**Background**
Contractors and growers need to treat small, steep or wet fields where a tractor would sink or flatten the crop. They need a battery-powered crop-spraying quadcopter that one person can refill and send off again. A specialist maker sells it through farm machinery dealers, who also repair it.

**Goals**
- Carry 16 kg of spray liquid, with water-like mixes in mind.
- Weigh no more than 22 kg ready to fly without liquid.
- Use 4.7 kW or less for lift in fully loaded hover, from a 44.4 V supply that suits the dealers' chargers.
- Stay up for 6 minutes at full weight with a fifth of the charge left.
- Have lift in reserve: full thrust at least 1.5 times the loaded weight.
- Deliver at least 4.5 litres a minute in all, metered separately at each outlet. Drop size must go down to 100 µm and be set apart from the flow. Nothing may drip when spraying stops.
- Fly planned routes, hold its height over the crop and detect obstacles ahead.

**Constraints**
- No more than 2.3 m wide or long over the turning rotors, to work from a trailer bed.
- Stand fully loaded on a 15 degree slope, and bear a landing at three times its loaded weight.
- Tank and battery change by gloved hand, without tools. One control, within reach with everything fitted, cuts the power without software.
- The tank takes standard S60 x 6 filler caps and GL 25 drain caps.
- Pesticides, dust, sun, rain and daily hosing down.
- 4,000 a year. It is a middle-priced professional machine: cost matters, but so does a season without repairs.
- The maker is a metal and plastics shop. It can't lay up fibre laminates.

## Design

**What the weight asks of each rotor**

At the brief's limits the aircraft takes off at 22 + 16 = 38 kg. Without laminates, the frame must be aluminium and glass-filled nylon, and my tally of the parts comes to about 24.7 kg, so I size for 40.7 kg. Each rotor then holds 40.7 × 9.81 / 4 = 99.8 N in hover.

A 914 mm propeller sweeps 0.656 m². The ideal hover power is 99.8 N × √(99.8 / (2 × 1.225 × 0.656)) = 786 W. With 0.7 for the blades and 0.87 for motor and controller, that is 1.29 kW of electricity and 4.3 N m at about 2,500 rpm. The lift motor is rated at 1.36 kW and 4.5 N m.

Rotor size has little freedom. A 762 mm propeller needs 20 % more power, about 1.55 kW, which overloads the motor. The 2.3 m limit would admit about 1,050 mm, but that turns slower and asks for 5 N m. For now I keep 914 mm on a 1,100 mm square, with about 180 mm between neighbouring discs.

**A tank that lifts out of the middle**

Liquid must sit near the centre, or the trim shifts as it empties. Slung under the belly, the tank would have to come out close to the ground, between the legs. I drop it in from above instead: a wide body rests on the top plate, and a sump 100 mm long reaches down through the frame, so the last litres gather at the dip hose.

The battery stands upright behind the sump. An arm aimed at the aircraft's centre would run into this bay, so the rear arms root ahead of it, at x 48. That makes them longer: 760 mm from motor axis to inner end, against 566 mm in front. The tank also overhangs the battery and must come out first, which I accept because both are handled at each stop.

**Arms in aluminium**

At 3,200 rpm a rotor pulls 165 N. The rear arm stands 700 mm out of its clamp, so the root sees 165 × 0.7 = 116 N m. A 40 x 1.5 tube of 6061-T6 has a section modulus of 1,683 mm³: 69 MPa, and 8 mm of bend at the motor. A 30 x 1.5 tube would bend 20 mm. At the aerial leads' 6 mm holes, 494 mm from the motor, the net section sees about 60 MPa, and the holes' edges up to three times that, 180 MPa, still below the yield of at least 240. Whether they last a season of changing load has to be worked out.

Extruded clamp halves grip each tube over 60 mm between two 2.5 mm plates, 54 mm apart. A locating screw sets the motor's lean of 2 degrees about its arm. In hover that adds 100 N × sin 2° × 0.77 m = 2.7 N m of yaw per rotor, in the same sense as its drag.

**Blades that hinge**

A moulded nylon blade held rigidly would carry its share of the thrust, 82 N, as bending. At radius 68 that is about 23 N m on a section 40 x 6.3, some 120 MPa before spin relieves it: too much for damp nylon. Each blade therefore turns on a bush and an 8 mm shoulder screw, and may rise 5 degrees. The pull remains: 138 g with its centre at 187 mm, at 335 rad/s, gives 2.9 kN, or about 24 MPa in the neck with the drive's torque. The hub is milled from 7075-T6.

**One pod for motor, controller and spray head**

The motor stands on a forged seat, with its controller underneath. The switches give their heat through a gap pad to a land in the seat, which passes it on to the motor's base, out in the propeller's wash. The shaft runs in two 6001 bearings. ASA shells close the pod.

**Breaking up and metering the liquid**

Pressure nozzles tie drop size to flow, which the brief rules out. A spinning disc sets drops by speed. For water on a 58 mm disc at 16,000 rpm, 3.8 / 1,676 × √(0.072 / (0.058 × 1,000)) gives about 80 µm. One disc hangs under each rotor, in its downwash.

One pump with four valves would meter the sum, not each outlet. Four peristaltic pumps do, and the liquid touches no valve or seal in them. Each gives 1.9 ml a turn at 700 rpm, so 5.3 litres a minute in all. Three rollers on a half-circle race keep at least one closing the tube at rest.

**Power, sensing and stopping**

Twelve lithium-polymer cells hold 44.4 V × 18 Ah = 800 Wh. Hover with spraying takes 4 × 1.29 + 0.40 = 5.56 kW, or 125 A, through a 300 A fuse and two 25 mm² cables to the power board. Each arm has its own 80 A fuse. A button on the battery's nose, clear of the tank, opens the main switch without software.

The flight computer rides on rubber dampers in the nose. A radar looks ahead, another looks down with an optical sensor, and two satellite aerials stand over the rear arms.

**Processes for 4,000 sets**

- Plates and brackets are laser-cut, and the brackets folded, so they need no dies.
- Clamps and side walls are sawn from extrusions, whose section does most of the machining.
- Motor seats, bases and bells, 16,000 of each a year, repay forging dies. Only fits, faces and holes are cut.
- Legs, shells, blades and pump bodies are injection moulded, with draft, thin ribs and rounded inside corners.
- The tank is rotationally moulded with a 3 mm wall, which lets its handle be hollow and part of the body. Bought threaded necks are spin-welded in, because this process doesn't hold a thread's sizes.

Motors' active parts, bearings, cells, connectors, hoses, couplings, radars and aerials are bought.

**Assembly, hoses and service**

Clamps, bulkhead and tail frame go on the bottom plate first. Pumps and belly cover follow underneath, then legs, power board and nose. Finished arms are laid in, each with two 6 mm² leads, a signal cable and a 6 x 4 hose held by grommets inside the tube. The top plate closes the clamps. Canopy, propellers, battery and tank come last. A rubber hatch reaches the power board's plugs.

The tank's self-closing coupling finds a floating socket as the tank drops, and a sprung catch holds it, at about 60 N to pull free. A thumb latch holds the battery.

**Where it meets the brief**

- Payload: not shown yet. Lift is sized for 16 kg, and a full tank also needs some air. A body 25 mm lower would hold only about 15 litres; over 0.092 m² inside, those 25 mm add 2.3, so the tank holds about 17. That is only 6 % to spare on an estimate, so its inner volume must be measured.
- Mass without liquid: missed, at an estimated 24.7 kg against 22. This is the price of metal and nylon. I know no cheap cure, so would the buyer accept 25.7 kg, with the larger rotors?
- Lift power: missed, at 4 × 1.29 = 5.2 kW against 4.7. The motors hover at 95 % of their rating, so hot days leave little margin. The 1,050 mm propeller must come in, with motors rated well above 5 N m, longer arms and the aerials moved clear of the blades. If these add no more than 1 kg, hover takes 5.16 × 914 / 1,050 × (41.7 / 40.7)^1.5 = 4.66 kW, which is so close that both weight and power must be measured.
- Endurance: 640 Wh / 5.56 kW = 6.9 minutes, to be tested in flight.
- Thrust: 4 × 165 = 660 N over 399 N is 1.65, met by calculation at 44.4 V. At 85 rpm per volt, 3,200 rpm takes 37.6 V before losses, so what the battery's sag leaves at low charge has to be worked out. It takes about 62 A a motor and, with spraying, 257 A in all. A fuse that opens in flight drops the aircraft, so the arms have 80 A and the battery 300 A, as 60 and 200 A would be overloaded. The leads then carry about 10 A per mm² and warm by some 20 K in 30 seconds, so full thrust is for short bursts only.
- Flow: 5.3 litres a minute by the pumps' displacement, metered at each outlet; what suction and tube recovery take off it is to be tested. Drop size: 80 µm, to be tested. Dripping: to be tested. A roller always shuts the line but the hose beyond it stays full, so a sprung valve in the elbow at each disc closes it. The valve opens at 0.2 bar, and the hose's fall of about 110 mm gives only 0.01.
- Routes, height and obstacles: sensors fitted, to be tested.
- Width and length: met, about 2.02 m. The larger rotors, on a 1,200 mm square, would span 1,200 + 1,050 = 2,250 mm.
- Slope: met. The soles' outer edges stand 256 mm from the middle, so at 15 degrees the centre of mass would have to lie 955 mm up, and the aircraft is under 540 mm tall.
- Landing at three times the weight: about 360 N on each front leg, which stand nearer the centre of mass, and twice that if one skid lands first. The legs' strength must be calculated for this, then tested.
- Changing tank and battery: no tools needed. A bare hand is already about 30 mm thick, so the tank's and the battery's handles have about 45 mm of room under them. The tank's is only 75 mm long inside and the battery's 92, but a large bare hand is about 95 broad, so both must be lengthened, then tested with gloves. Power cut-off: met at rest, but while the rotors turn the button can't be reached safely. A label beside it says to stop them by radio first, and that each motor also stops when its commands cease is to be tested. This stays open: the main switch needs a release that works from outside the discs without software, or the buyer must say whether a cut-off at rest will do.
- Supply and caps: met, 44.4 V, S60 x 6 and GL 25.
- Chemicals, weather, hosing and a season without repairs: FKM, EPDM, HDPE, lacquered boards and downward drains, to be tested, first of all the silicone pump tubes, which solvents swell and rollers wear.
- Laminates: met, with none to lay up. Volume: mould and machine hours for 4,000 a year aren't worked out yet. Cost: not costed.

The blades are my largest open risk. I estimate flutter in damp nylon at 4,000 rpm, against a peak of 3,200, and only a whirl test can confirm that.

For the buyer: the model that follows doesn't have the larger rotors yet, nor the motors, arms and aerial places that go with them. Its release waits for these, for longer handles, for the buyer's answers on mass and cut-off, and for the calculations and tests named above, with a whirl test of the longer blades among them.

design.py (build123d, millimetres) builds the pieces and their assembly, and ends with product, the parts list, where each made piece names the folder of its shop programs. Its other words: bodies: what moves as one, the first standing still; joins: how the copies of a body hold; joints: a tree, each at 0 in the pose drawn; stops: copies that meet at the end of a range; followers: pushed along until they touch; springs: their two ends; order: each copy with the way it comes from, and how far; show: about six seconds of the product at work; limbs: a latch, tab or flap that bends as part of its piece; carries: the load of its use; yearly: how many are made in a year; spec: the ratings, loads, sizes and flows of such a product; drives: what moves each axis; tools: tool points with their payload; balances: it walks, flies, swims or balances; harnesses: wires and cables with their ends, holds and runs, cut to length. Part 1 of 4:

FILE: design.py
"""Crop-spraying quadcopter: x forward, y left, z up."""

import math
from functools import cache

from build123d import *


# Layout
ROTOR_XY, ARM_Z, ROTOR_LEAN = 550, 252, 2
FRONT_HEADING, REAR_HEADING = 55, 145
FRONT_REACH, REAR_REACH = 566, 760  # motor axis to the tube's inner end
PROP_ANGLES = (-17, 3, -56, -72)
TUBE_D, TUBE_WALL = 40, 1.5
PLATE_T, FRAME_GAP, EDGE_BREAK = 2.5, 54, 0.3
FLOOR_Z, CEILING_Z = ARM_Z - FRAME_GAP / 2, ARM_Z + FRAME_GAP / 2
BELLY_Z, DECK_Z = FLOOR_Z - PLATE_T, CEILING_Z + PLATE_T
CLEAR = {2.9: 3.4, 3: 3.4, 4: 4.5, 4.2: 4.5, 5: 5.5, 6: 6.6}  # ISO 273 clearance holes
PILOT = {2.9: 2.3, 4.2: 3.4}  # for thread-forming screws
DRAFT, FINE_DRAFT, FORGE_DRAFT = 1, 0.6, 3
SHUT_OFF = 4  # lean of the edges along which a mould's halves shut on each other
INSIDE_R = 1  # rounds the inside corners of thin mouldings

# Tank
TANK_WALL, TANK_EDGE, TANK_BLEND, PAD_T = 3, 7, 3, 3
TANK_Z = DECK_Z + PAD_T
TANK_PLAN = [(188, 90), (90, 155), (-78, 155), (-162, 80)]
TANK_FACETS = [((125, 0, 468), (125, 60, 468), (-162, 0, 429)), ((188, 0, 424), (188, 60, 424), (125, 0, 468)),
               ((125, 66, 468), (90, 155, 397), (-78, 155, 397))]
OVERHANG_Z, SUMP_Z, SUMP_BACK, SUMP_FRONT, SUMP_HALF = 365, 61, -103, -3, 97
SUMP_PLAN = [(SUMP_FRONT, 84), (-28, SUMP_HALF), (SUMP_BACK, SUMP_HALF)]
SUMP_SIDE = [(-120, SUMP_Z), (-38, SUMP_Z), (10, 114), (10, 330), (-120, 330)]
PLINTH_Z = 468
PLINTH_SIDE = [(-165, 417), (30, 417), (-28, PLINTH_Z), (-112, PLINTH_Z)]
PLINTH_FRONT = [(-72, 405), (72, 405), (48, 475), (-48, 475)]
HANDLE_SIDE = [(-43, 440), (-14, 440), (5, 497), (80, 509), (101, 450), (125, 450), (94, 530), (-6, 515)]  # 45 mm under the bar, for a gloved hand
HANDLE_W = 30
FILLER_X, FILLER_D, FILLER_BORE, FILLER_HOLE, FILLER_TOP = -75, 60, 42, 50, 497
DRAIN_X, DRAIN_D, DRAIN_BORE, DRAIN_HOLE, DRAIN_END = -70, 25, 15, 20, 47
NECK_FLANGE = 3  # the necks are spin-welded in, so that their threads hold the sizes of an injection moulding
FILLER_THREAD, DRAIN_THREAD = (6, 1, 19), (3.5, 1, 10)  # S60 x 6 and DIN 168 GL 25, 2.5 and 1.2 deep: pitch, and start and end from the mouth
GASKET_T, GASKET_SET = 2, 1.6
OUTLET_X, OUTLET_D = 24, 16
CATCH_Z, GROOVE_DEPTH, CATCH_BITE = 243, 7.5, 4.5  # a 90 degree groove across the sump takes the catch's noses
CATCH_T, CATCH_SPAN, CATCH_ROOT, CATCH_SWING = 3, (-12, 28), 10.5, 5.2  # 35 N to push the tank home, 60 N to pull it out
NOSE_Y, NOSE_W, NOSE_RIB, NOSE_SPAN = 67, 10, 3, (-10, 12)  # each nose is two ribs
CATCH_SCREWS = [(7, CATCH_Z + 1), (-7, CATCH_Z + 1)]

# Canopy: x, crown, then (y, z) of deck edge, shoulder, hip and keel
CANOPY_WALL = 2.5
CANOPY_ROWS = [(190, 391, (86, 386), (163, 297), (163, 196), (135, 164)),
               (240, 380, (96, 372), (161, 294), (161, 198), (133, 166)),
               (290, 364, (104, 353), (159, 292), (159, 200), (131, 168)),
               (340, 345, (109, 331), (154, 290), (155, 202), (128, 170)),
               (390, 320, (106, 308), (138, 285), (141, 206), (118, 173)),
               (440, 290, (88, 283), (106, 270), (108, 212), (91, 178)),
               (490, 258, (50, 255), (62, 245), (62, 220), (50, 186))]
NOSE_TIP = (470, 272, 9)
CANOPY_NOSE = [(150, 400), (150, 140), (329, 140), (425, 200, 30), NOSE_TIP, (342, 400)]
CANOPY_RIM = [(199, 430), (200, 352), (219, 351), (231, 322), (265, 312), (298, 293), (318, 232), (326, 193), (440, 159), (441, 130)]
INLET_X, INLET = 332, [(133, 207, 7), (148, 207, 4), (148, 275, 4), (133, 275, 8)]
INLET_LIP = 0.5  # rounds the feather edge where an inlet runs out through the flank
SHELF_Z, CANOPY_SCREWS = 221, [(339, 124), (339, -124)]
TONGUE_Y, TONGUE_Z = 60, (333, 341)
RADAR_FRONT = [(-96, 183, 8), (-86, 165, 8), (86, 165, 8), (96, 183, 8), (86, 200, 8), (-86, 200, 8)]

# Saddle between canopy and tank
SADDLE_WALL = 2.2
SADDLE_PLAN = [(310, 159), (100, 159), (100, 151), (191, 91)]
SADDLE_SIDE = [(90, 250), (297, 250), (296, 292), (264, 311), (230, 321, 2), (217, 349, 5), (174, 349, 12), (121, 312), (90, 311)]
SADDLE_FRONT = [(-159, 240), (159, 240), (157, 303, 20), (134, 360), (-134, 360), (-157, 303, 20)]
SADDLE_ARCH = [(150, 270), (174, 302, 30), (220, 314, 90), (264, 303, 90), (318, 270)]
SADDLE_SCREWS = [(124, 146), (140, 135), (140, -135), (124, -146)]

# Legs: side outlines, outer and inner lines in (y, z), and the ends of their ribs
SKID_Y, SKID_W, SKID_T, SKID_R, SEAM_Z = 243, 25, 6, 1.5, 17
SHOE_L, SHOE_W, SHOE_ENDS, SHOE_SCREWS, SKID_GRIP, SOLE_WALL = 88, 40, (178, -282), (12, 36), 46, 2.8
LEG_WALL, LEG_RIB, FOOT_T, FOOT_LAND, LEG_PAD = 3, 1.1, 4, 2, 4
BAY_Y, BAY_T, BAY_BACK = 100, 3, -236
LEGS = {
    "front": dict(side=[(148, 230), (148, 213), (190, 196), (230, 193, 40), (307, 155, 25), (322, 128, 25), (251, 18), (264, 18), (348, 134, 20), (338, 158, 30), (246, 213, 3), (242, 230)],
                  outer=[(166, BELLY_Z), (190, 192), (222, 140), (254, 18)], inner=[(223, 18), (223, 23), (183, 138), (147, 200), (98, BELLY_Z - 3), (98, BELLY_Z)],
                  ribs=[((195, 192), (195, 224)), ((218, 190), (218, 224)), ((236, 187), (268, 202)), ((272, 200), (278, 166)), ((279, 166), (312, 176)), ((316, 174), (317, 138)),
                        ((316, 134), (350, 136)), ((343, 124), (304, 104)), ((303, 102), (304, 70)), ((299, 64), (268, 48))], shoe=SHOE_ENDS[0]),
    "rear": dict(side=[(-209, 297, 6), (-240, 297, 20), (-264, 272, 30), (-286, 228, 60), (-398, 84, 20), (-367, 18), (-345, 18), (-363, 79, 15), (-217, 207, 15), (-196, 226, 10)],
                 outer=[(107, 302), (152, 210), (222, 85), (255, 18)], inner=[(223, 18), (223, 23), (192, 80), (122, 185), (103, 207), (66, 230), (66, 302)],
                 ribs=[((-292, 232), (-238, 180)), ((-248, 174), (-320, 194)), ((-328, 184), (-286, 138)), ((-294, 132), (-354, 150)), ((-362, 140), (-326, 102)),
                       ((-400, 84), (-356, 75)), ((-386, 46), (-350, 56))], shoe=SHOE_ENDS[1] - SHOE_L),
}
LEG_EARS, LEG_BOSSES = [(-173, 283), (-173, 236)], [(-221, 224), (-221, 274)]
LEG_SLOT = [(71, 291, 1.5), (77, 291, 2), (80, 270, 40), (77, 249, 2), (71, 249, 1.5), (74, 270, 40)]
FEED_Z = 256  # height of the battery cables along the tail

# Motor pod: origin on the motor axis at arm height, x outward along the arm
POD_WALL, POD_HALF = 2, 60
POD_PLAN = [(66, 24, 18), (26, POD_HALF, 18), (-25, POD_HALF, 18), (-70, 26, 14)]
POD_LEVELS = [(0, 0), (14, 0.4), (19.5, 4.5)]
POD_TOP, POD_BOTTOM, NECK_END = 27.5, -47, -84
POD_SCREWS = [(52, 21), (-26, 48), (-26, -48), (52, -21)]
PINCH, LUG_T = 0.4, 3  # half the gap of a pinch clamp
BUMPER_PLAN = [(82, 27, 24), (29, POD_HALF + 3, 18), (8, POD_HALF + 3)]
BUMPER_SIDE = [(90, 11), (56, 21, 20), (27, 21, 4), (27, 10.7), (0, 8.8)]  # the straps taper, as the mould shuts along them
BUMPER_SCREW = (15, -4)
BUMPER_SLOT = (-22, 22, -3.5, 3.5, 3)
MOTOR_D = 97
HEAD_SCREWS = [(26, 0), (-9, 24.5), (-9, -24.5)]
HOSE_X, HOSE_D, HOSE_BORE = -23, 6, 4

# Blade: radius, (y, z) of the leading and the trailing edge, thickness, and the share of the chord at which it is thickest
# Nylon needs a fuller section than carbon, with its mass well forward toward the tip, to be free of flutter up to 4000 rpm when damp
BLADE_ROWS = [(40, (9.2, 0), (-9.2, 0), 5.2, 0.5), (47, (10.6, 0), (-10.6, -0.3), 5.2, 0.5), (56, (13.8, 0.8), (-14, -2), 5.6, 0.5), (68, (19, 2.7), (-20.3, -6.2), 6.3, 0.5),
              (86, (26.3, 5.6), (-29.6, -13.6), 6.8, 0.4), (104, (32, 6.9), (-35.5, -18.3), 6.7, 0.36), (124, (34.8, 7), (-37.2, -19), 6.6, 0.35), (155, (35, 7), (-35.7, -16.2), 6.5, 0.33),
              (200, (33, 6.5), (-33, -12), 6.4, 0.3), (255, (30.5, 4.5), (-30, -9), 6.3, 0.24), (320, (26, 1.5), (-26, -8), 6, 0.2), (380, (21, -1.5), (-22.5, -8), 4.4, 0.2),
              (420, (17.5, -3), (-20, -8), 3.1, 0.2), (445, (14.5, -3.5), (-18.5, -7), 2.2, 0.2), (457, (9, -2.5), (-17.5, -5), 1.6, 0.2)]
BLADE_LAND, NECK_LANDS, BLADE_CAMBER = 0.9, {40: 4.6, 47: 4.6, 56: 4.6, 68: 3}, 0.035
BLADE_Z, BLADE_BOLT_X, BLADE_BOLT, BUSH_D, ROOT_W, ROOT_R, HEEL_X, ROOT_END = 93, 33, 8, 10, 20, 12, 19.5, 64  # 2.9 kN at 3200 rpm: 24 MPa in the neck with the drive's torque, 14 in loaded hover
ROOT_CHEEKS, ROOT_WEB, EYE_D = (5, 1.6), 4, 19  # the root is cored out to two cheeks, which run out into the neck
BUSH_L, BUSH_PRESS, BLADE_CONING = 20, 0.02, 5  # ISO 3547 bush; the heel rests on the fork, and its relief lets the blade rise
BLADE_THREAD, BLADE_THREAD_L = 6, 11  # ISO 7379

# Centre frame
PLATE_EDGE = [(300, 62, 10), (290, 118, 10), (234, 157, 15), (92, 160, 15), (62, 172, 12), (40, 172, 12), (-46, 155, 15), (-102, 130, 6), (-102, 103.3, 2), (1, 103.3, 3)]
CLAMP_L, CLAMP_HALF, CLAMP_PITCH, CLAMP_SPAN, CLAMP_WALL = 60, 31.5, 40, 54, 2.5
WALL_POSTS, WALL_Y, PORT_D, PORT_THREAD = [(95, 149), (182, 120)], 153, 3.3, 12
BULKHEAD_X, BULKHEAD_HALF, BULKHEAD_TAB, BULKHEAD_FLANGE, BULKHEAD_LIP, THIN_T, THIN_R = 0, 78, 46, 21, 12, 2, 2.5
BULKHEAD_SCREWS = [(14, 62), (14, -62)]
THICK_R, CLINCH_HOLE, STANDOFF_HOLE, ACCESS_D = 4, 5.4, 4.2, 8
TANK_PADS = [(150, 80), (-55, 119), (-55, -119), (150, -80)]
GLIDE_X, GLIDE_Y, GLIDE_Z, GLIDE_T = -60, 40, 263, 2  # they leave the sump 1 mm a side
COUPLING_D, COUPLING_HOLE, COUPLING_FLANGE = 20, 28, 4
DECK_SEAL = (40, COUPLING_D - 0.8, 1.5)  # hugs the coupling, and keeps its drips out of the frame
HATCH = (68, 184, -58, 58, 10)  # over the power board and its plugs
BRACKET_FLANGE = [(-100, 100), (-8, 100), (-8, 122, 3), (-34, 151, 6), (-48, 152, 8), (-100, 129, 4)]
BRACKET_SCREWS, BRACKET_TAIL = [(-82, 123), (-42, 141)], (-121, 18)
WEB_SCREWS = [(-16, ARM_Z - 9), (-16, ARM_Z + 9)]
HOSE_HOLES, HOSE_HOLE = [(38, -33), (38, 33), (38, 58), (38, -58)], 10
HUB_BOARD, HUB_BOARD_Z = (76, 166, 46), BELLY_Z + 10
HUB_POSTS = [(81, 35), (161, 41), (161, -41), (81, -35)]
LINK_HOLE, LINK_HOLE_D, LINK_D = (225, 0), 8, 4.5

# Tail frame
BAY_SIDE = [(-6, 281, 3), (-6, 228, 6), (-30, 185, 6), (-215, 212), (BAY_BACK, 212), (BAY_BACK, 313), (-222, 313), (-125, 328, 6), (-106, 328, 3), (-106, 281, 2)]
BAY_FLANGE_Y, BAY_Z = 47, (212, 313)
PARTITION_X, PARTITION_T, PARTITION_WALL, WING_TOP = -106, 11, 2.5, 303
PARTITION_EDGE = [(-BAY_Y, 205), (BAY_Y, 205), (BAY_Y, 328), (55, 362), (-55, 362), (-BAY_Y, 328)]
PARTITION_SCREWS = [(-112, ARM_Z - 9), (-112, ARM_Z + 9), (-112, 312)]
TAIL_X, TAIL_HALF, TAIL_Z, TAIL_WALL = (-224.2, -268), 46, (218, 294), 2.5
TAIL_SCREWS = [(y, z) for y in (56, -56) for z in (228, 284)]
LATCH_X, LATCH_Z, LATCH_HALF, LATCH_SWING, LATCH_PIN = -272, 286, 19.5, 11, 3
LATCH_BLADE, LEDGE_X = (-5.5, -2.5), -274  # the blade's faces from the pin; the edge that the hook holds
SPRING_Z, SPRING_D, SPRING_WIRE, SPRING_COILS, SPRING_L, SPRING_FREE = 273, 8, 0.6, 3, 6.5, 10
PLUG_X, POLE_Y, SOCKET_Z = -252, 13, (266, 296)
SOCKET_SCREWS = [(31, 276), (-31, 276)]

# Nose and belly
TRAY_EDGE = [(418, 68, 8), (385, 100, 8), (356, 129, 6), (324, 129, 6), (306, 58, 8), (282, 55, 4)]
TRAY_T, TRAY_RIM = 2.5, 12
TRAY_SCREWS = [(291, 42), (291, 0), (291, -42)]
RADAR_X, RADAR_SCREWS = (390, 425), [(404, 60), (404, -60)]
DAMPERS, DAMPER_H = [(330, 61), (385, 61), (385, -61), (330, -61)], 15
CASE, CASE_Z, CASE_RIM, CASE_LID, CASE_WALL, SEAL_T = (310, 405, 52), FLOOR_Z + TRAY_T + DAMPER_H, 14, 18, 2, 1.2
CASE_SCREWS, SLEEVE_BORE = [(318, 44), (397, 44), (397, -44), (318, -44)], 7
SLEEVE_Z = CASE_Z + CASE_RIM + SEAL_T / 2
CASE_VENT, VENT_HOLE, MEMBRANE = [(325, 24)], 7, (14, 0.3)  # the barometer breathes through it
FLIGHT_BOARD, FLIGHT_BOARD_Z = (336, 400, 38), CASE_Z + 10
FLIGHT_POSTS = [(340, 34), (396, 34), (396, -34), (340, -34)]
BELLY, BELLY_H, BELLY_WALL, VENT_X = (138, 281, 66), 30, 2, 180
BELLY_SCREWS, BELLY_RIM = [(149, 55), (271, 30), (271, -30), (149, -55)], BELLY_Z - SEAL_T
SPRAY_BOARD, SPRAY_BOARD_Z = (156, 204, 52), BELLY_Z - BELLY_H + 10
SPRAY_POSTS = [(161, 47), (199, 47), (199, -47), (161, -47)]
BELLY_PORT = (-47, 47, SPRAY_BOARD_Z)
PUMP_LEADS_Y, SENSOR_LEAD_Y, LEADS_Z, LEAD_BORES = (-35, -21, 21, 35), -5, SPRAY_BOARD_Z + 5, (3.7, 3.1)
HEIGHT_RADAR, HEIGHT_RADAR_SCREWS = (228, 266, 30), [(247, 22), (247, -22)]
SENSOR_X, SENSOR_Y, SENSOR_W, SENSOR_Z = 99, -10, 40, (123, 160)
SENSOR_SCREWS, HANGER_SCREWS, HANGER_W, HANGER_FLANGE = [(SENSOR_Y, 132), (SENSOR_Y, 151)], [(119, SENSOR_Y + 7), (119, SENSOR_Y - 7)], 30, 28
HANGER_T, HANGER_R = 4, 5

# Arms
TUBE_END, SLEEVE_END, PEG_X = -32, -79, -50
GROMMET_L, GROMMET_BORE = 10, 13
BOOT_PROFILE = [(20, 0), (25, 0), (25, 38, 4), (32, 44, 3), (32, 56, 6), (23, 92), (20, 92), (20, 84), (22, 84), (29.3, 55), (29.3, 45.5), (22.3, 39.5), (22.3, 8), (20, 8)]
ANTENNA_X, ANTENNA_CLAMP_L, ANTENNA_TOWER, ANTENNA_STUD, ANTENNA_EAR = -494, 44, 37, 10, 27
COAX_HOLE = 6

# Lift motor, in the pod's coordinates
SEAT_TOP, SEAT_CEILING, SEAT_R, SEAT_WALL = 28, 24, 45, 2.5
SLEEVE_SCREWS, EAR_T, EAR_HALF, CAP_X = [(x, y) for x in (-42, -55) for y in (26.2, -26.2)], 5, 30, (-60, -30)
BASE_CIRCLE, SPIGOT_D, SPIGOT_H, BASE_T, TOWER_TOP, LIP_D = 50, 34, 1.5, 3, 63, 23
PILOT_DEPTH = SPIGOT_H + 0.3  # the motor stands on its face alone, and its spigot clears the pilot's floor
FORGE_STOCK = 1
SHAFT_D, BEARING_D, BEARING_W, INNER_RING_D = 12, 28, 8, 17.1  # bearing 6001
BEARING_SEAT = BEARING_D - 0.02  # N7
BEARINGS_Z = (SEAT_TOP - SPIGOT_H, 53)
STATOR_D, STATOR_BORE, STATOR_Z, STATOR_SLOTS, COIL_OVERHANG = 84, 36, (38, 63), 24, 3
MAGNET_POLES, AIR_GAP, MAGNET_T, BELL_BORE = 28, 0.5, 2, 92
SPACER = (BEARING_D - 0.2, BEARING_D - 4, BEARINGS_Z[1] - BEARINGS_Z[0] - BEARING_W)
BELL_Z, BELL_ROOF, BELL_VENTS, BELL_VENT_D, HUB_Z, WAVE_H = (32, 72), 3, 6, 15, 76, 0.8
PILOT_D, PILOT_H, SHAFT_END, SHAFT_PRESS = 16, 3, 23.5, 0.04
JOURNAL_D = SHAFT_D - 0.02  # f6: the shaft slides into its bearings by hand, so that no press force passes the balls
CLIP_GROOVE_D, CLIP_GROOVE_W, CLIP_T = 11.5, 1.1, 1  # DIN 471
PHASE_LEADS, ESC_FEEDS = [(33, -12), (34, 0), (33, 12)], [(-12.5, 7.5), (-12.5, -7.5)]
ESC_R, ESC_BACK, ESC_Z, BOARD_T = 40, -26, 20, 1.6
ESC_POSTS = [(14, 32), (-20, 28), (-20, -28), (14, -32)]
BRIDGE_X, BRIDGE_PITCH, FET_H, GAP_PAD_T = (14.5, 24), 9.4, 0.9, 1  # low and high switches, whose bare tops face the seat's land
COOLING_LAND, LAND_Z = (10, 27.6, -13.2, 13.2, 2), ESC_Z + FET_H + GAP_PAD_T
LEAD_SLOT, PHASE_LEAD_D, SEAL_SQUEEZE, PLUG_SQUEEZE = (28, 38, -17, 17, 4.5), 4.8, 0.15, 0.4
BELL_NOTCHES, BELL_NOTCH_D, BELL_NOTCH_DEPTH = 24, 6, 1.2

# Propeller hub
HUB_W, HUB_TOP, KNUCKLE_R, FORK_PLAY, FORK_R = 30, 99, 11, 0.2, 3.5
GATE_ROOM, GATE_ROOM_D, GATE_ROOM_TOP = 1.3, 12, BLADE_Z + 2  # a pocket in each fork clears the gate's vestige on the blade's heel
HUB_SCREWS = [(x, y) for x in (9, -9) for y in (9, -9)]

# Spray head
HEAD_FLANGE_D, HEAD_WALL, HEAD_FLOOR, HEAD_END, FEED_HOLE_Z = 66, 2.2, -99, -112, -107
HEAD_LAND = 1.2  # on the flange's rim, for the gate
WEEP_Z, WEEP_D = HEAD_FLOOR + 1.5, 2.5  # lets rain out of the motor's room
SPINNER_D, SPINNER_L, SPINNER_SHAFT, SPINNER_SCREWS = 28, 38, 4, [(0, 9.5), (0, -9.5)]
LIP_SEAL_D, LIP_SEAL_W, SPINNER_PILOT = 8, 2, 1.5  # one bore takes the seal and the motor's pilot
LIP_SEAL_Z, ELBOW_H = HEAD_FLOOR - SPINNER_PILOT - LIP_SEAL_W - 0.1, 17
DRIP_VALVE = 9  # the sprung valve, drawn open, makes the elbow at the disc this much longer
DISC_D, DISC_Z, DISC_HUB, DISC_VANES = 58, -118, (-112.5, -121), 24

# Pumps, in pairs
PUMP_X, PUMP_PAIRS, PUMP_PITCH = 77, (-65.5, 44.5), 41
PUMP_Z, PUMP_PLATE_Z, PUMP_PLATE_T, PUMP_BACK = 103, 131, 3, -27
RACE_D, PUMP_TUBE_D, PUMP_TUBE_BORE, PUMP_TUBE_Z, PUMP_TUBE_END = 37, 9, 6, 118, -34.5
ROLLER_D, ROLLER_L, ROLLER_ORBIT, ROLLER_PIN, ROLLERS = 10, 14, 11.1, 3, 3  # they squeeze the tube's two walls by a fifth
ROLLER_DISH_D, ROLLER_DISH = 7, 0.6  # sinks the gate under the running face
CHEEK_Z, CHEEK_D = (7.3, 11.3), 30
PUMP_PLATE_SCREWS = [(-21.5, 36), (-21.5, -36)]
GEAR_MOTOR_D, GEAR_MOTOR_L, GEAR_MOTOR_BOSS, GEAR_MOTOR_CIRCLE, PUMP_SHAFT = 36, 68, 16, 28, 6
PUMP_SCREWS = [(18, 0), (-23, PUMP_PITCH / 2), (-23, -PUMP_PITCH / 2)]
PUMP_HANGERS, SINK_D = [(8, 0), (-8, 0)], 6.72  # ISO 10642 M3
MANIFOLD_D, MANIFOLD_BORE, MANIFOLD_INLET_Z, SUCTION_D, SUCTION_BORE = 13, 8, 140, 12, 9
FILLER_CAP, DRAIN_CAP = (27, 2.8), (12, 2.2)  # skirt and wall
FILLER_GASKET, DRAIN_GASKET = (FILLER_D - 0.4, FILLER_BORE + 5, GASKET_T), (DRAIN_D - 0.4, DRAIN_BORE, GASKET_T)
COUPLING_SCREWS, COUPLING_Z, ELBOW_X = [(OUTLET_X, 15), (OUTLET_X, -15)], FLOOR_Z + DAMPER_H, 37

# Battery
PACK_X, PACK_HALF, PACK_Z, PACK_SEAM, PACK_TOP, PACK_WALL, PACK_R, RAIL = (-224, -122), 87, 90, 312, 348, 2.2, 7, 4
PACK_NOSE_X, PACK_NOSE_HALF, PACK_NOSE_Z = -270, 40, 297
PLUG_SCREWS = [(PLUG_X, 31), (PLUG_X, -31)]
CELLS, CELL_T, CELL_W, CELLS_TOP, CARRIER_HALF, CELL_PAD = 12, 6.8, 160, 296, 46, (186, 144, 8)  # the foam pads take 8 % of swelling
POST_X, STRAP_Z = PLUG_X + 50.8, 307  # holes of a MEGA fuse
PLUG_BODY, PLUG_DEPTH, CONTACTS, CONTACT_W = (PLUG_X - 8.8, PLUG_X + 8.8, -20.8, 20.8, 2), 20, ((POLE_Y, 4), (0, 2), (-POLE_Y, 4)), 13  # each blade's place and thickness
PACK_VENTS = [(-232, 14), (-232, -14)]  # their membranes lift off if a cell gasses
FUSE_T, WASHER_T = 2, 0.5
BMS_BOARD, BMS_Z, BMS_POSTS = (-190, -127, 66), STRAP_Z, [(-186, 62), (-132, 62), (-132, -62), (-186, -62)]
BMS_TONGUE, MINUS_POSTS = (PLUG_X - 9, -36, 1.5), [(POST_X, -POLE_Y), (PLUG_X, -POLE_Y)]  # carries the main switch from the cells' minus to the plug
GRIP_X, GRIP_W, GRIP_HALF, GRIP_H, GRIP_SCREWS = -184, 22, 84, 27, [(-184, 66), (-184, -66)]
GRIP_WELL, GRIP_WELL_DEPTH = (-217, -140, -52, 52, 8), 26  # 33 mm ahead of the bar and 45 under it, for a gloved hand
GAUGE_X, CORNER_L, CORNER_H, CORNER_T = -132, 22, 28, 3.5
NOSE_SLOPE, BUTTON_D, BUTTON_DEPTH = [(-238, 345), (-280, 312)], 12, 18
PANEL_DEPTH, PANEL_HALF, PANEL_TOP, BAND_W = 0.4, 72, 216, 36

PACK_V, MOTOR_A, ATOMIZER_A, PUMP_A = 44.4, 25, 1.3, 0.7
FEED_A = 4 * (MOTOR_A + ATOMIZER_A + PUMP_A) + 1
FEED_POSTS = [(86, 22), (86, -22)]  # plus and minus on the power board
BALANCE_NETS, BUTTON_PORT = [*(f"CELL{k}" for k in range(CELLS + 1)), "NTC"], ["ENABLE", "GND"]
SENSOR_PORT, ARM_PORT, SPRAY_PORT = ["+12V", "CANH", "CANL", "GND"], ["CANH", "CANL", "GND"], ["VPUMP", "CANH", "CANL", "GND"]
AERIALS, COAX_JOINTS = ("RTK", "Radio"), [(192, 68), (200, 56)]  # sealed SMA pairs between the plates
TIE_MOUNT_H, POST_NUT_H, RING_T = 3.2, 4.7, 2.5  # RING_T: the palm of a 25 mm2 tubular lug
POST_TOP = HUB_BOARD_Z + BOARD_T + POST_NUT_H


# Features that the pieces share

CUT, KEEP = Mode.SUBTRACT, Mode.INTERSECT
RIDGES, VALLEYS = 1, -1
SIDE, FRONT = Plane.XZ, Plane.YZ  # outlines in (x, z), whose offset runs toward -y, and in (y, z)


def tan(degrees):
    return math.tan(math.radians(degrees))


def polar(radius, degrees, x=0, y=0):
    return x + radius * math.cos(math.radians(degrees)), y + radius * math.sin(math.radians(degrees))


def both(half):
    """Corners or places of the left side, followed by those of the right."""
    return [*half, *((p[0], -p[1], *p[2:]) for p in reversed(half) if p[1])]


def rect(x0, x1, y0, y1, r=0):
    return [(x0, y0, r), (x1, y0, r), (x1, y1, r), (x0, y1, r)]


def strip(a, b, width):
    """The outline of a rib from a to b."""
    side = (Vector(b) - Vector(a)).normalized().cross(Vector(0, 0, width / 2))
    return [(p.X, p.Y) for p in (Vector(a) + side, Vector(b) + side, Vector(b) - side, Vector(a) - side)]


def outline(corners, inset=0):
    """A closed wire through corners (x, y) or (x, y, radius). inset moves all sides inward, or lists an amount for each."""
    count, points = len(corners), [Vector(*c[:2]) for c in corners]
    insets = list(inset) if isinstance(inset, (list, tuple)) else [inset] * count
    hand = math.copysign(1, sum(points[k - 1].cross(points[k]).Z for k in range(count)))
    ways = [(points[(k + 1) % count] - points[k]).normalized() for k in range(count)]
    bends = []
    for k, corner in enumerate(corners):
        a, b = ways[k - 1], ways[k]
        turn = math.atan2(a.cross(b).Z, a.dot(b))
        at = points[k] + (b * insets[k - 1] - a * insets[k]) * (hand / math.sin(turn))
        if len(corner) < 3 or not corner[2]:
            bends.append([at])
            continue
        r = max(corner[2] - hand * math.copysign(1, turn) * (insets[k - 1] + insets[k]) / 2, 0.4)
        run = r * abs(math.tan(turn / 2))
        bends.append([at - a * run, at + (b - a).normalized() * (r / math.cos(turn / 2) - r), at + b * run])
    edges = []
    for k, bend in enumerate(bends):
        edges += [Edge.make_three_point_arc(*bend)] if len(bend) == 3 else []
        edges.append(Edge.make_line(bend[-1], bends[(k + 1) % count][0]))
    return Wire(edges)


def stack(corners, levels, plane=Plane.XY, mode=Mode.ADD):
    """Lofts an outline through levels (offset, inset)."""
    return loft([plane.offset(z) * Face(outline(corners, inset)) for z, inset in levels], ruled=True, mode=mode)


def pad(corners, start, end, plane=Plane.XY, draft=0, inset=0, mode=Mode.ADD):
    """Extrudes an outline from start to end; with draft it narrows toward the end."""
    if draft:
        lean = tan(draft) * abs(end - start)
        return stack(corners, [(start, inset), (end, [i + lean for i in inset] if isinstance(inset, list) else inset + lean)], plane, mode)
    return extrude(plane.offset(min(start, end)) * Face(outline(corners, inset)), abs(end - start), dir=plane.z_dir, mode=mode)


def rounds(places, d, start, end, plane=Plane.XY, draft=0):
    """Cylinders of diameter d at start; with draft they narrow toward the end."""
    long, way = abs(end - start), plane.z_dir * math.copysign(1, end - start)
    seats = [Plane(plane.from_local_coords((x, y, start)), x_dir=plane.x_dir, z_dir=way) for x, y in places]
    return Part([Solid.make_cone(d / 2, d / 2 - tan(draft) * long, long, s) if draft else Solid.make_cylinder(d / 2, long, s) for s in seats])


def boss(places, d, start, end, plane=Plane.XY, draft=0, mode=Mode.ADD):
    add(rounds(places, d, start, end, plane, draft), mode=mode)


def bore(places, d, start, end, plane=Plane.XY, draft=0):
    boss(places, d, start, end, plane, draft, CUT)


def turned(profile, mode=Mode.ADD, inset=0):
    """Revolves corners (radius, z) about z."""
    return revolve(SIDE * Face(outline(profile, inset)), Axis.Z, mode=mode)


def facet(a, b, c, inset):
    """Slices the part off outside the plane through three corners, and outside its mirror image; a, b, c run anticlockwise seen from outside."""
    out = (Vector(b) - Vector(a)).cross(Vector(c) - Vector(a)).normalized()
    at = Vector(a) - out * inset
    for side in (1, -1) if abs(out.Y) > 1e-6 else (1,):
        split(bisect_by=Plane((at.X, side * at.Y, at.Z), z_dir=(out.X, side * out.Y, out.Z)), keep=Keep.BOTTOM)


def creases(shape, kind=0):
    """The edges at which two faces meet at an angle: all of them, or the RIDGES or VALLEYS alone."""
    normals = {}
    for face in shape.faces():
        for edge in face.edges().filter_by(lambda e: e.length > 1e-4):
            normals.setdefault(edge, []).append(face.normal_at(edge @ 0.5))
    return [edge for edge, pair in normals.items() if len(pair) == 2 and pair[0].get_angle(pair[1]) > 3 and kind * pair[0].cross(pair[1]).dot(edge % 0.5) >= 0]


def round_room(room, r, mouth):
    """Rounds the corners of the room in a moulding, which lies open in the direction mouth; its rim and the ribs' tops stay square."""
    rim = room.faces().group_by(Axis((0, 0, 0), mouth))[-1].edges()
    on_rib = lambda edge: edge.length < 8 and abs((edge @ 1 - edge @ 0).dot(Vector(mouth))) < 0.01
    fillet([edge for edge in creases(room.part, RIDGES) if edge not in rim and not on_rib(edge)], r)


def other_hand(piece):
    with BuildPart() as part:
        add(piece)
        mirror(about=SIDE, mode=Mode.REPLACE)
    return part.part


CENTRE = [(0, 0)]


# Tank

FILLER, DRAIN = Pos(FILLER_X, 0, FILLER_TOP), Pos(DRAIN_X, 0, DRAIN_END) * Rot(180, 0, 0)


@cache
def tank_body(depth=0):
    """The tank's skin: drawn small by its edge radius, then grown."""
    e = TANK_EDGE
    with BuildPart() as sump:
        pad(both(SUMP_PLAN), SUMP_Z, OVERHANG_Z, inset=e)
        pad(SUMP_SIDE, -SUMP_HALF, SUMP_HALF, SIDE, inset=e, mode=KEEP)
        flank = GROOVE_DEPTH + 10
        pad([(SUMP_FRONT - GROOVE_DEPTH, CATCH_Z, TANK_BLEND), (SUMP_FRONT + 10, CATCH_Z - flank), (SUMP_FRONT + 10, CATCH_Z + flank)], -SUMP_HALF, SUMP_HALF, SIDE, inset=-e, mode=CUT)
    with BuildPart() as plinth:
        pad(PLINTH_SIDE, -80, 80, SIDE, inset=e)
        pad(PLINTH_FRONT, -170, 40, FRONT, inset=e, mode=KEEP)
        offset(amount=e - depth)
    with BuildPart() as handle:
        pad(HANDLE_SIDE, e - HANDLE_W / 2, HANDLE_W / 2 - e, SIDE, inset=e)
        offset(amount=e - depth)
    with BuildPart() as part:
        pad(both(TANK_PLAN), TANK_Z + e, FILLER_TOP, inset=e)
        for corners in TANK_FACETS:
            facet(*corners, e)
        pad(rect(-200, SUMP_BACK + e, TANK_Z, OVERHANG_Z + e), -200, 200, SIDE, mode=CUT)
        add(sump.part)
        offset(amount=e - depth)
        add(plinth.part)
        fillet(creases(part.part), TANK_BLEND + depth)
        add(handle.part)
        fillet(creases(part.part), TANK_BLEND + depth)
    return part.part


def make_tank():
    with BuildPart() as part:
        add(tank_body())
        add(tank_body(TANK_WALL), mode=CUT)
        bore([(DRAIN_X, 0)], DRAIN_HOLE, SUMP_Z - 1, SUMP_Z + 6)
        bore([(FILLER_X, 0)], FILLER_HOLE, PLINTH_Z + 1, PLINTH_Z - 6)
        bore([(OUTLET_X, 0)], OUTLET_D, TANK_Z - 1, TANK_Z + 6)
    return part.part


def catch_windows():
    """In the bulkhead, about its middle."""
    return [rect(y - NOSE_W / 2 - 1.5, y + NOSE_W / 2 + 1.5, *(CATCH_Z - ARM_Z + z for z in NOSE_SPAN), 1) for y in (NOSE_Y, -NOSE_Y)]


def make_tank_catch():
    """A leaf on the bulkhead whose two noses hold the tank on its pads and its coupling shut: 30 degrees lead in, 45 hold."""
    (low, high), face, tip = NOSE_SPAN, BULKHEAD_X + THIN_T, SUMP_FRONT - CATCH_BITE
    chin = CATCH_BITE - GROOVE_DEPTH
    nose = [(face + 1, low + 0.2), (tip + chin - low - 0.3, low + 0.3), (tip, chin, 1.5), (tip, chin + 2, 1.5), (tip + (high - chin - 2.3) * tan(30), high - 0.3), (face + 1, high - 0.2)]
    with BuildPart() as noses:
        for y in (side * NOSE_Y + way * (NOSE_W - NOSE_RIB) / 2 for side in (1, -1) for way in (1, -1)):
            pad(rect(y - NOSE_RIB / 2, y + NOSE_RIB / 2, low - 1, high + 1), face, tip - 1, FRONT, draft=DRAFT)
        pad(nose, -BULKHEAD_HALF, BULKHEAD_HALF, SIDE, mode=KEEP)
    with BuildPart() as part:
        pad(rect(-NOSE_Y - NOSE_W, NOSE_Y + NOSE_W, *CATCH_SPAN, 3), face, face + CATCH_T, FRONT, draft=DRAFT)
        add(noses.part)
        bore([(y, z - CATCH_Z) for y, z in CATCH_SCREWS], CLEAR[3], face, face + CATCH_T, FRONT)
    return part.part


# Canopy and saddle


def canopy_corners(row):
    _, crown, deck, shoulder, hip, keel = row
    half = [(*keel, 9), (*hip, 14), (*shoulder, 12), (*deck, 18)]
    return [*half, (0, crown, 300), *((-y, z, r) for y, z, r in reversed(half))]


@cache
def canopy_body(depth=0):
    sections = []
    for k, row in enumerate(CANOPY_ROWS):
        back, ahead = CANOPY_ROWS[max(k - 1, 0)], CANOPY_ROWS[min(k + 1, len(CANOPY_ROWS) - 1)]
        here, a, b = ([Vector(*c[:2]) for c in canopy_corners(r)] for r in (row, back, ahead))
        insets = []
        for i in range(len(here)):
            j = (i + 1) % len(here)
            slope = (here[j] - here[i]).normalized().cross(b[i] + b[j] - a[i] - a[j]).Z / 2 / (ahead[0] - back[0])
            insets.append(depth * math.hypot(1, slope))
        sections.append(FRONT.offset(row[0]) * Face(outline(canopy_corners(row), insets)))
    with BuildPart() as part:
        loft(sections)
        pad(CANOPY_NOSE, -200, 200, SIDE, inset=depth, mode=KEEP)
    return part.part


def inlets():
    return [[(side * y, z, r) for y, z, r in INLET] for side in (1, -1)]


def canopy_fittings():
    """The inlets' ducts; two ribs whose tongues enter the saddle and two slotted shelves under the nose tray."""
    with BuildPart() as part:
        for (x, y), inlet in zip(CANOPY_SCREWS, inlets()):
            side = math.copysign(1, y)
            pad(inlet, INLET_X, 440, FRONT, draft=-DRAFT, inset=-2)
            pad(rect(side * TONGUE_Y - 0.6, side * TONGUE_Y + 0.6, TONGUE_Z[0], 400), 212, 380, FRONT, draft=-FINE_DRAFT)
            pad(rect(y - side * 8, side * (INLET[0][0] - 1), SHELF_Z - 0.95, SHELF_Z + 0.95), x - 5, 440, FRONT, draft=-FINE_DRAFT)
            pad([(x - 6, y - 2.5), (x + 2.2, y - 2.25, 2), (x + 2.2, y + 2.25, 2), (x - 6, y + 2.5)], SHELF_Z - 3, SHELF_Z + 3, mode=CUT)
        pad([(200, TONGUE_Z[1]), (225, TONGUE_Z[1] + 0.3), (226, 352), (240, 410), (200, 410)], -100, 100, SIDE, mode=CUT)
        add(canopy_body(CANOPY_WALL / 3), mode=KEEP)
    return part.part


def canopy_behind():
    return [*CANOPY_RIM, (150, CANOPY_RIM[-1][1]), (150, CANOPY_RIM[0][1])]


def radar_opening(mode=Mode.ADD):
    return pad(RADAR_FRONT, 370, 500, FRONT, draft=DRAFT, inset=-2.2, mode=mode)


def make_canopy():
    with BuildPart() as room:
        add(canopy_body(CANOPY_WALL))
        round_room(room, CANOPY_WALL / 2, BACK)
    with BuildPart() as part:
        add(canopy_body())
        add(room.part, mode=CUT)
        pad(canopy_behind(), -200, 200, SIDE, mode=CUT)
        radar_opening(CUT)
        add(canopy_fittings())
        for inlet in inlets():
            pad(inlet, INLET_X, 440, FRONT, draft=-DRAFT, mode=CUT)
            cut = part.edges(Select.LAST)
            fillet([edge for edge in creases(part.part, RIDGES) if edge in cut and edge.center().X > INLET_X + 1], INLET_LIP)
    return part.part


@cache
def saddle_body(depth=0):
    with BuildPart() as part:
        pad(both(SADDLE_PLAN), DECK_Z - 2 * bool(depth), 360, draft=DRAFT, inset=depth)
        pad(SADDLE_SIDE, -170, 170, SIDE, inset=depth, mode=KEEP)
        pad(SADDLE_FRONT, 80, 320, FRONT, inset=depth, mode=KEEP)
    return part.part


def tongue_slots():
    return [rect(y - 1.3, y + 1.3, TONGUE_Z[0] - 0.3, TONGUE_Z[1] + 0.6) for y in (TONGUE_Y, -TONGUE_Y)]


def make_saddle():
    with BuildPart() as room:
        add(saddle_body(SADDLE_WALL + INSIDE_R))
        offset(amount=INSIDE_R)
        boss(SADDLE_SCREWS, 5.4, DECK_Z - 3, 350, draft=-FINE_DRAFT, mode=CUT)
    with BuildPart() as part:
        add(saddle_body())
        add(room.part, mode=CUT)
        pad(SADDLE_ARCH, -170, 170, SIDE, mode=CUT)
        bore(SADDLE_SCREWS, PILOT[2.9], DECK_Z, DECK_Z + 12, draft=FINE_DRAFT)
        for slot in tongue_slots():
            pad(slot, 210, 235, FRONT, mode=CUT)
    return part.part


# Legs


def leg_block(which, depth):
    """The right-hand leg between its side and front outlines; with depth, the room in it, open toward the middle."""
    leg, lean = LEGS[which], tan(FINE_DRAFT) * (SKID_Y - 40)
    insets = [depth - lean] * len(leg["side"])
    if which == "front":
        insets[-1] += (leg["side"][0][1] - BELLY_Z + LEG_PAD - LEG_WALL + 1) * depth / LEG_WALL
    inner = [(30, leg["inner"][0][1]), (30, leg["inner"][-1][1])] if depth else leg["inner"]
    webs = [depth] * (len(leg["outer"]) - 1) + [0] * (len(inner) + 1)
    with BuildPart() as part:
        pad(leg["side"], 40, 270, SIDE, draft=FINE_DRAFT, inset=insets)
        outer = [(-y, z, 120 * (0 < k < len(leg["outer"]) - 1)) for k, (y, z) in enumerate(leg["outer"])]
        pad([*outer, *((-y, z) for y, z in inner)], -420, 370, FRONT, inset=webs, mode=KEEP)
    return part.part


def leg_pad_z(y):
    """The drafted underside of the front leg's top wall."""
    return BELLY_Z - LEG_PAD - 1 + tan(FINE_DRAFT) * (SKID_Y - abs(y))


def shoe_holes(which):
    return [SHOE_ENDS[0] + s if which == "front" else SHOE_ENDS[1] - s for s in SHOE_SCREWS]


def leg_shell(which):
    leg, inner, outer = LEGS[which], SKID_Y - SHOE_W / 2, SKID_Y + SHOE_W / 2
    with BuildPart() as room:
        add(leg_block(which, LEG_WALL))
        for a, b in leg["ribs"]:
            edge = max([y for y, z in leg["inner"] if z >= max(a[1], b[1])], default=90) - 5
            pad(strip(a, b, LEG_RIB), edge, 260, SIDE, draft=-FINE_DRAFT, mode=CUT)
        round_room(room, LEG_WALL / 2, LEFT)
        if which == "rear":
            boss(LEG_BOSSES, 8, BAY_Y, 170, SIDE, -FINE_DRAFT, CUT)
    with BuildPart() as foot:
        pad([(-inner, SEAM_Z), (-outer, SEAM_Z), (-outer, SEAM_Z + FOOT_LAND), (3 - outer, SEAM_Z + FOOT_T - 0.2, 3), (-inner, SEAM_Z + FOOT_T + 0.2)], leg["shoe"], leg["shoe"] + SHOE_L, FRONT)
        pad([(leg["shoe"], -inner), (leg["shoe"] + 1, -outer - 1, 6), (leg["shoe"] + SHOE_L - 1, -outer - 1, 6), (leg["shoe"] + SHOE_L, -inner)], 0, 30, mode=KEEP)
    with BuildPart() as part:
        add(leg_block(which, 0))
        add(room.part, mode=CUT)
        add(foot.part)
        bore([(x, -SKID_Y) for x in shoe_holes(which)], CLEAR[4.2] + 0.2, SEAM_Z, SEAM_Z + FOOT_T + 1, draft=DRAFT)
    return part.part


def front_leg_screws(side):
    return [(x, side * y) for x, y in (*clamp_holes(1, CLAMP_THROUGH), WALL_POSTS[1])]


@cache
def make_front_leg_right():
    with BuildPart() as part:
        add(leg_shell("front"))
        bore(front_leg_screws(-1), CLEAR[4] + 0.2, BELLY_Z, BELLY_Z - LEG_PAD - 1, draft=DRAFT)
    return part.part


def leg_bay_room(mode=Mode.ADD):
    return pad(rect(BAY_BACK - 1, -150, 190, 380), BAY_Y + BAY_T, 20, SIDE, draft=-SHUT_OFF, mode=mode)


def leg_cable_way(mode=Mode.ADD):
    return pad(rect(-214, -120, FEED_Z - 7, FEED_Z + 7), BAY_Y, BAY_Y + 22, SIDE, draft=3, mode=mode)


def leg_slot(mode=Mode.ADD):
    return pad([(-y, z, r) for y, z, r in LEG_SLOT], BAY_BACK - 4, -440, FRONT, draft=-FINE_DRAFT, mode=mode)


@cache
def make_rear_leg_right():
    face = BAY_Y + BAY_T
    with BuildPart() as part:
        pad([(-160, 222, 8), (-160, 296, 8), (-212, 296), (-198, 222)], face, face + LEG_PAD, SIDE, draft=DRAFT)
        add(leg_block("rear", LEG_WALL / 2), mode=CUT)
        add(leg_shell("rear"))
        leg_bay_room(CUT)
        leg_cable_way(CUT)
        leg_slot(CUT)
        bore(LEG_EARS, CLEAR[4] + 0.2, face, face + LEG_PAD, SIDE, DRAFT)
        for (x, z), deep in zip(LEG_BOSSES, (37, 14.5)):
            bore([(x, z)], PILOT[4.2], face, face + deep, SIDE, FINE_DRAFT)
    return part.part


def make_front_leg_left():
    return other_hand(make_front_leg_right())


def make_rear_leg_left():
    return other_hand(make_rear_leg_right())


# Motor pod


@cache
def pod_body(way, depth=0):
    """The pod above (way 1) or below (way -1) its seam."""
    (_, _), (band, lean), (ledge, step) = POD_LEVELS
    past = -2 * bool(depth)
    with BuildPart() as neck:
        boss(CENTRE, 49.5 - 2 * depth, NECK_END, -40, FRONT, draft=-2.5)
        pad(rect(NECK_END + depth, 0, -40, 40), way * past, way * 30, draft=DRAFT, mode=KEEP)
    with BuildPart() as part:
        stack(both(POD_PLAN), [(way * past, depth), (way * (band - 0.4 * depth), lean + depth), (way * (ledge - depth), step + 0.5 * depth)])
        if way > 0:
            turned([(0, 10), (53, 10), (55, ledge - 2.5), (52, POD_TOP), (0, POD_TOP)], inset=[0, depth, depth, 0, 0])
        else:
            turned([(0, -10), (53, -10), (55, 1 - ledge), (35, POD_BOTTOM, 4), (0, POD_BOTTOM)], inset=[0, depth, depth, depth, 0])
        add(neck.part)
    return part.part


def make_pod_top():
    with BuildPart() as room:
        add(pod_body(1, POD_WALL))
        fillet([edge for edge in creases(room.part, RIDGES) if 0 < edge.center().Z < POD_TOP - 1], INSIDE_R)
        boss(POD_SCREWS, 6, PINCH + LUG_T, POD_TOP, draft=-DRAFT, mode=CUT)
    with BuildPart() as part:
        add(pod_body(1))
        fillet(creases(part.part, VALLEYS), INSIDE_R)
        add(room.part, mode=CUT)
        bore(CENTRE, TUBE_D + 0.6, NECK_END - 1, NECK_END + 5, FRONT)
        bore(POD_SCREWS, PILOT[2.9], PINCH + LUG_T, 14, draft=FINE_DRAFT)
    return part.part


def pod_posts():
    """The lower shell's screw wells, head bosses and bumper pads."""
    with BuildPart() as part:
        boss(POD_SCREWS, 10, PINCH, -40, draft=-DRAFT)
        boss(HEAD_SCREWS, 6, POD_BOTTOM + 9, POD_BOTTOM, draft=-DRAFT)
        for side in (1, -1):
            pad(rect(BUMPER_SCREW[0] - 2.9, BUMPER_SCREW[0] + 2.9, side * (POD_HALF - 6.5), side * POD_HALF, 1), -0.5, -22, draft=-DRAFT)
    return part.part


def pod_bottom_blank():
    with BuildPart() as posts:
        add(pod_posts())
        add(pod_body(-1, POD_WALL / 3), mode=KEEP)
    with BuildPart() as room:
        add(pod_body(-1, POD_WALL))
        round_room(room, INSIDE_R, UP)
    with BuildPart() as part:
        add(pod_body(-1))
        fillet(creases(part.part, VALLEYS), INSIDE_R)
        add(room.part, mode=CUT)
        add(posts.part)
        bore(CENTRE, TUBE_D + 0.6, NECK_END - 1, NECK_END + 5, FRONT)
        bore(POD_SCREWS, 6.4, PINCH - POD_WALL, -45, draft=-DRAFT)
        bore(POD_SCREWS, CLEAR[2.9], PINCH, -3)
        bore(HEAD_SCREWS, PILOT[2.9], POD_BOTTOM, POD_BOTTOM + 9, draft=FINE_DRAFT)
        bore(CENTRE, 26, POD_BOTTOM, POD_BOTTOM + 3)
        bore([(HOSE_X, 0)], HOSE_D + 3, POD_BOTTOM, POD_BOTTOM + 3)
    return part.part


def make_pod_bottom():
    with BuildPart() as part:
        add(pod_bottom_blank())
        for side in (1, -1):
            bore([BUMPER_SCREW], PILOT[2.9], side * (POD_HALF + 1), side * (POD_HALF - 8), SIDE)
    return part.part


def bumper_body(depth=0):
    with BuildPart() as part:
        pad(both([*BUMPER_PLAN[:2], (BUMPER_PLAN[2][0] - 4 * depth, BUMPER_PLAN[2][1])]), -30, 30, inset=depth)
        pad(both([*BUMPER_SIDE[:2], (-20, BUMPER_SIDE[1][1])] if depth else BUMPER_SIDE), -70, 70, SIDE, inset=depth, mode=KEEP)
    return part.part


def make_pod_bumper():
    with BuildPart() as part:
        add(bumper_body())
        add(bumper_body(3), mode=CUT)
        pad(both(POD_PLAN), -30, 30, inset=2, mode=CUT)
        bore([BUMPER_SCREW], 3, -70, 70, SIDE)
        pad(rect(*BUMPER_SLOT), POD_PLAN[0][0], 90, FRONT, mode=CUT)
    return part.part


# Propeller blades


def blade_section(row):
    """A cambered section with a small land at both edges, where the mould parts; the neck's section is fuller."""
    r, lead, trail, thick, crest = row
    land, sides = NECK_LANDS.get(r, BLADE_LAND), []
    for way in (1, -1):
        points = []
        for f in (0, 0.04, 0.13, 0.3, 0.55, 0.8, 1):
            swell = math.sqrt(f / crest * ((1 - f) / (1 - crest)) ** (1 / crest - 1))
            camber = BLADE_CAMBER * (lead[0] - trail[0]) * 4 * f * (1 - f)
            points.append((r, lead[0] + (trail[0] - lead[0]) * f, lead[1] + (trail[1] - lead[1]) * f + camber + way * (land + (thick - land) * swell) / 2))
        sides.append(points)
    curves = [Edge.make_spline(points, parameters=[0, 0.1, 0.23, 0.42, 0.65, 0.85, 1]) for points in sides]
    return Face(Wire([curves[0], Edge.make_line(sides[0][-1], sides[1][-1]), curves[1], Edge.make_line(sides[1][0], sides[0][0])]))


@cache
def blade_foil():
    with BuildPart() as part:
        loft([blade_section(row) for row in BLADE_ROWS])
    return part.part

@cache
def make_blade_ccw():
    """Blades are weighed and paired to 0.2 g, and each propeller is balanced on its hub."""
    with BuildPart() as part:
        pad([(HEEL_X, -ROOT_R, 3), (BLADE_BOLT_X + 4, -ROOT_R, 12), (ROOT_END, -0.4), (ROOT_END, 0.4), (BLADE_BOLT_X + 4, ROOT_R, 12),
             (HEEL_X + ROOT_R * tan(BLADE_CONING), ROOT_R, 3), (HEEL_X, 0)], -ROOT_W, ROOT_W, SIDE)
        high, (narrow, wide) = ROOT_R + 1, (ROOT_W / 2 - cheek for cheek in ROOT_CHEEKS)
        between = narrow + 1.2
        lean = high * tan(FINE_DRAFT)
        stack(rect(HEEL_X + 0.05, ROOT_END + 6, -ROOT_W / 2, ROOT_W / 2, 3.6), [(-high, lean), (0, 0), (high, [lean, lean, lean, high * tan(BLADE_CONING)])], mode=KEEP)
        for way in (1, -1):
            pad(both([(HEEL_X - 2, narrow), (BLADE_BOLT_X + 3, narrow), (ROOT_END + 1, wide)]), 0, way * high, draft=-DRAFT, mode=CUT)
        pad(rect(HEEL_X + 0.1, BLADE_BOLT_X, -ROOT_WEB / 2, ROOT_WEB / 2), -between, between, SIDE)
        boss([(BLADE_BOLT_X, 0)], EYE_D, -between, between, SIDE)
        add(blade_foil())
        bore([(BLADE_BOLT_X, 0)], BUSH_D - BUSH_PRESS, -ROOT_W, ROOT_W, SIDE)
    return part.part


def make_blade_cw():
    return other_hand(make_blade_ccw())


# Places of the arms: front right, front left, rear left, rear right

CORNERS = ((1, -1), (1, 1), (-1, 1), (-1, -1))
HANDS = [-a * b for a, b in CORNERS]  # 1: anticlockwise
REACH = [FRONT_REACH if a > 0 else REAR_REACH for a, b in CORNERS]
HEADINGS = [b * (FRONT_HEADING if a > 0 else REAR_HEADING) for a, b in CORNERS]
ARMS = [Pos(a * ROTOR_XY, b * ROTOR_XY, ARM_Z) * Rot(0, 0, heading) for (a, b), heading in zip(CORNERS, HEADINGS)]
PODS = [arm * Rot(hand * ROTOR_LEAN, 0, 0) for arm, hand in zip(ARMS, HANDS)]
PROPS = [pod * Rot(0, 0, angle - heading) for pod, angle, heading in zip(PODS, PROP_ANGLES, HEADINGS)]
CLAMPS = [arm * Pos(CLAMP_L / 2 - reach, 0, 0) * Rot(0, 0, 90 + 90 * b) for arm, reach, (a, b) in zip(ARMS, REACH, CORNERS)]
FLIP = Rot(180, 0, 0)
CLAMP_TAPPED, CLAMP_THROUGH = ([(x, side * CLAMP_SPAN / 2) for x in (-CLAMP_PITCH / 2, CLAMP_PITCH / 2)] for side in (1, -1))


def point(place, x=0, y=0, z=0):
    return [round(v, 4) for v in (place * Pos(x, y, z)).position]


def way(place, x=0, y=0, z=0):
    return [round(v, 7) for v in (place * Pos(x, y, z)).position - place.position]


def clamp_holes(k, holes):
    return [tuple(point(CLAMPS[k], x, y)[:2]) for x, y in holes]




def plate_holes():
    shared = [hole for k in range(4) for hole in clamp_holes(k, CLAMP_TAPPED + CLAMP_THROUGH)] + both(WALL_POSTS + BRACKET_SCREWS) + BULKHEAD_SCREWS
    return [(shared, CLEAR[4])]


def frame_plate(z, holes, windows=()):
    with BuildPart() as part:
        with BuildSketch(Plane.XY.offset(z)):
            add(Face(outline(both(PLATE_EDGE))))
            for places, d in holes:
                with Locations(*places):
                    Circle(d / 2, mode=CUT)
            for window in windows:
                add(Face(outline(window)), mode=CUT)
        extrude(amount=PLATE_T)
    return part.part


def make_top_plate():
    locating = [hole for k in range(4) for hole in clamp_holes(k, CENTRE)]
    return frame_plate(CEILING_Z, plate_holes() + [(locating, CLEAR[5]), (SADDLE_SCREWS, CLEAR[2.9]), ([(OUTLET_X, 0)], COUPLING_HOLE)], [rect(*HATCH)])


def make_hatch_cover():
    """A rubber lid, from the deck up; its lip catches under the top plate, and its tab pulls it out."""
    with BuildPart() as part:
        stack(rect(*HATCH), [(-PLATE_T - 2.5, 1), (-PLATE_T, -0.7)])
        pad(rect(*HATCH), -PLATE_T, 0)
        pad(rect(*HATCH), -PLATE_T - 2.5, 0, inset=3, mode=CUT)
        pad(rect(*HATCH), 0, 1.8, inset=-5)
        pad(rect(HATCH[0] - 17, HATCH[0], -10, 10, 4), 0, 1.8)
    return part.part


def make_deck_seal():
    return ring(*DECK_SEAL)


def make_bottom_plate():
    return frame_plate(BELLY_Z, plate_holes() + [(HOSE_HOLES, HOSE_HOLE), (HUB_POSTS, STANDOFF_HOLE), (TRAY_SCREWS + BELLY_SCREWS, CLINCH_HOLE), ([LINK_HOLE], LINK_HOLE_D), ([(OUTLET_X, 0)], 14), (SADDLE_SCREWS, ACCESS_D),
                                                 (COUPLING_SCREWS, CLEAR[3]), (HANGER_SCREWS + [(PUMP_X + x, y) for y in PUMP_PAIRS for x, _ in PUMP_HANGERS], CLEAR[4.2])])


def arm_clamp_section():
    """Half a root clamp, about the tube's axis."""
    top, r = FRAME_GAP / 2, TUBE_D / 2
    with BuildSketch() as voids:
        add(Face(outline(rect(5, CLAMP_SPAN / 2 - 4, 11, top - 2))))
        Circle(r + CLAMP_WALL, mode=CUT)
        fillet(voids.vertices(), 1)
        mirror(about=FRONT)
    with BuildSketch() as sketch:
        add(Face(outline(rect(-CLAMP_HALF, CLAMP_HALF, PINCH, top))))
        Circle(r, mode=CUT)
        fillet(sketch.vertices(), 0.8)
        add(voids.sketch, mode=CUT)
    return sketch.sketch


def make_arm_clamp():
    with BuildPart() as part:
        extrude(FRONT * arm_clamp_section(), CLAMP_L / 2, both=True)
        bore(CLAMP_TAPPED, PORT_D, 0, FRAME_GAP)
        bore(CLAMP_TAPPED, 4, PINCH, PINCH + PORT_THREAD)
        bore(CLAMP_TAPPED, 4, FRAME_GAP / 2, FRAME_GAP / 2 - PORT_THREAD)
        bore(CLAMP_THROUGH, CLEAR[4], 0, FRAME_GAP)
        bore(CENTRE, 5, 0, FRAME_GAP)
    return part.part


def side_wall_section():
    (xa, ya), (xb, yb) = WALL_POSTS
    with BuildSketch() as sketch:
        add(Face(outline([(xa - 9, WALL_Y), (xa - 9, WALL_Y - 2), (xb + 8, WALL_Y - 2, 10), (xb + 8, yb + 1, 1), (xb, yb + 1), (xb, yb - 1), (xb + 10, yb - 1, 3), (xb + 10, WALL_Y, 12)])))
        add(Face(outline([(xa - 4, WALL_Y - 1), (xa - 4, ya - 4, 3.9), (xa + 4, ya - 4, 3.9), (xa + 4, WALL_Y - 1)])))
        with Locations((xb, yb)):
            Circle(4)
        with Locations(*WALL_POSTS):
            Circle(PORT_D / 2, mode=CUT)
    return sketch.sketch


def make_side_wall():
    with BuildPart() as part:
        extrude(side_wall_section(), FRAME_GAP / 2, both=True)
        for side in (1, -1):
            bore(WALL_POSTS, 4, side * FRAME_GAP / 2, side * (FRAME_GAP / 2 - PORT_THREAD))
    return part.part


def channel(back, tip, t, r):
    """The section (across, z) of a bent channel that fills the height between the plates."""
    h = FRAME_GAP / 2
    return [(tip, h), (back, h, r + t), (back, -h, r + t), (tip, -h), (tip, t - h), (back + t, t - h, r), (back + t, h - t, r), (tip, h - t)]
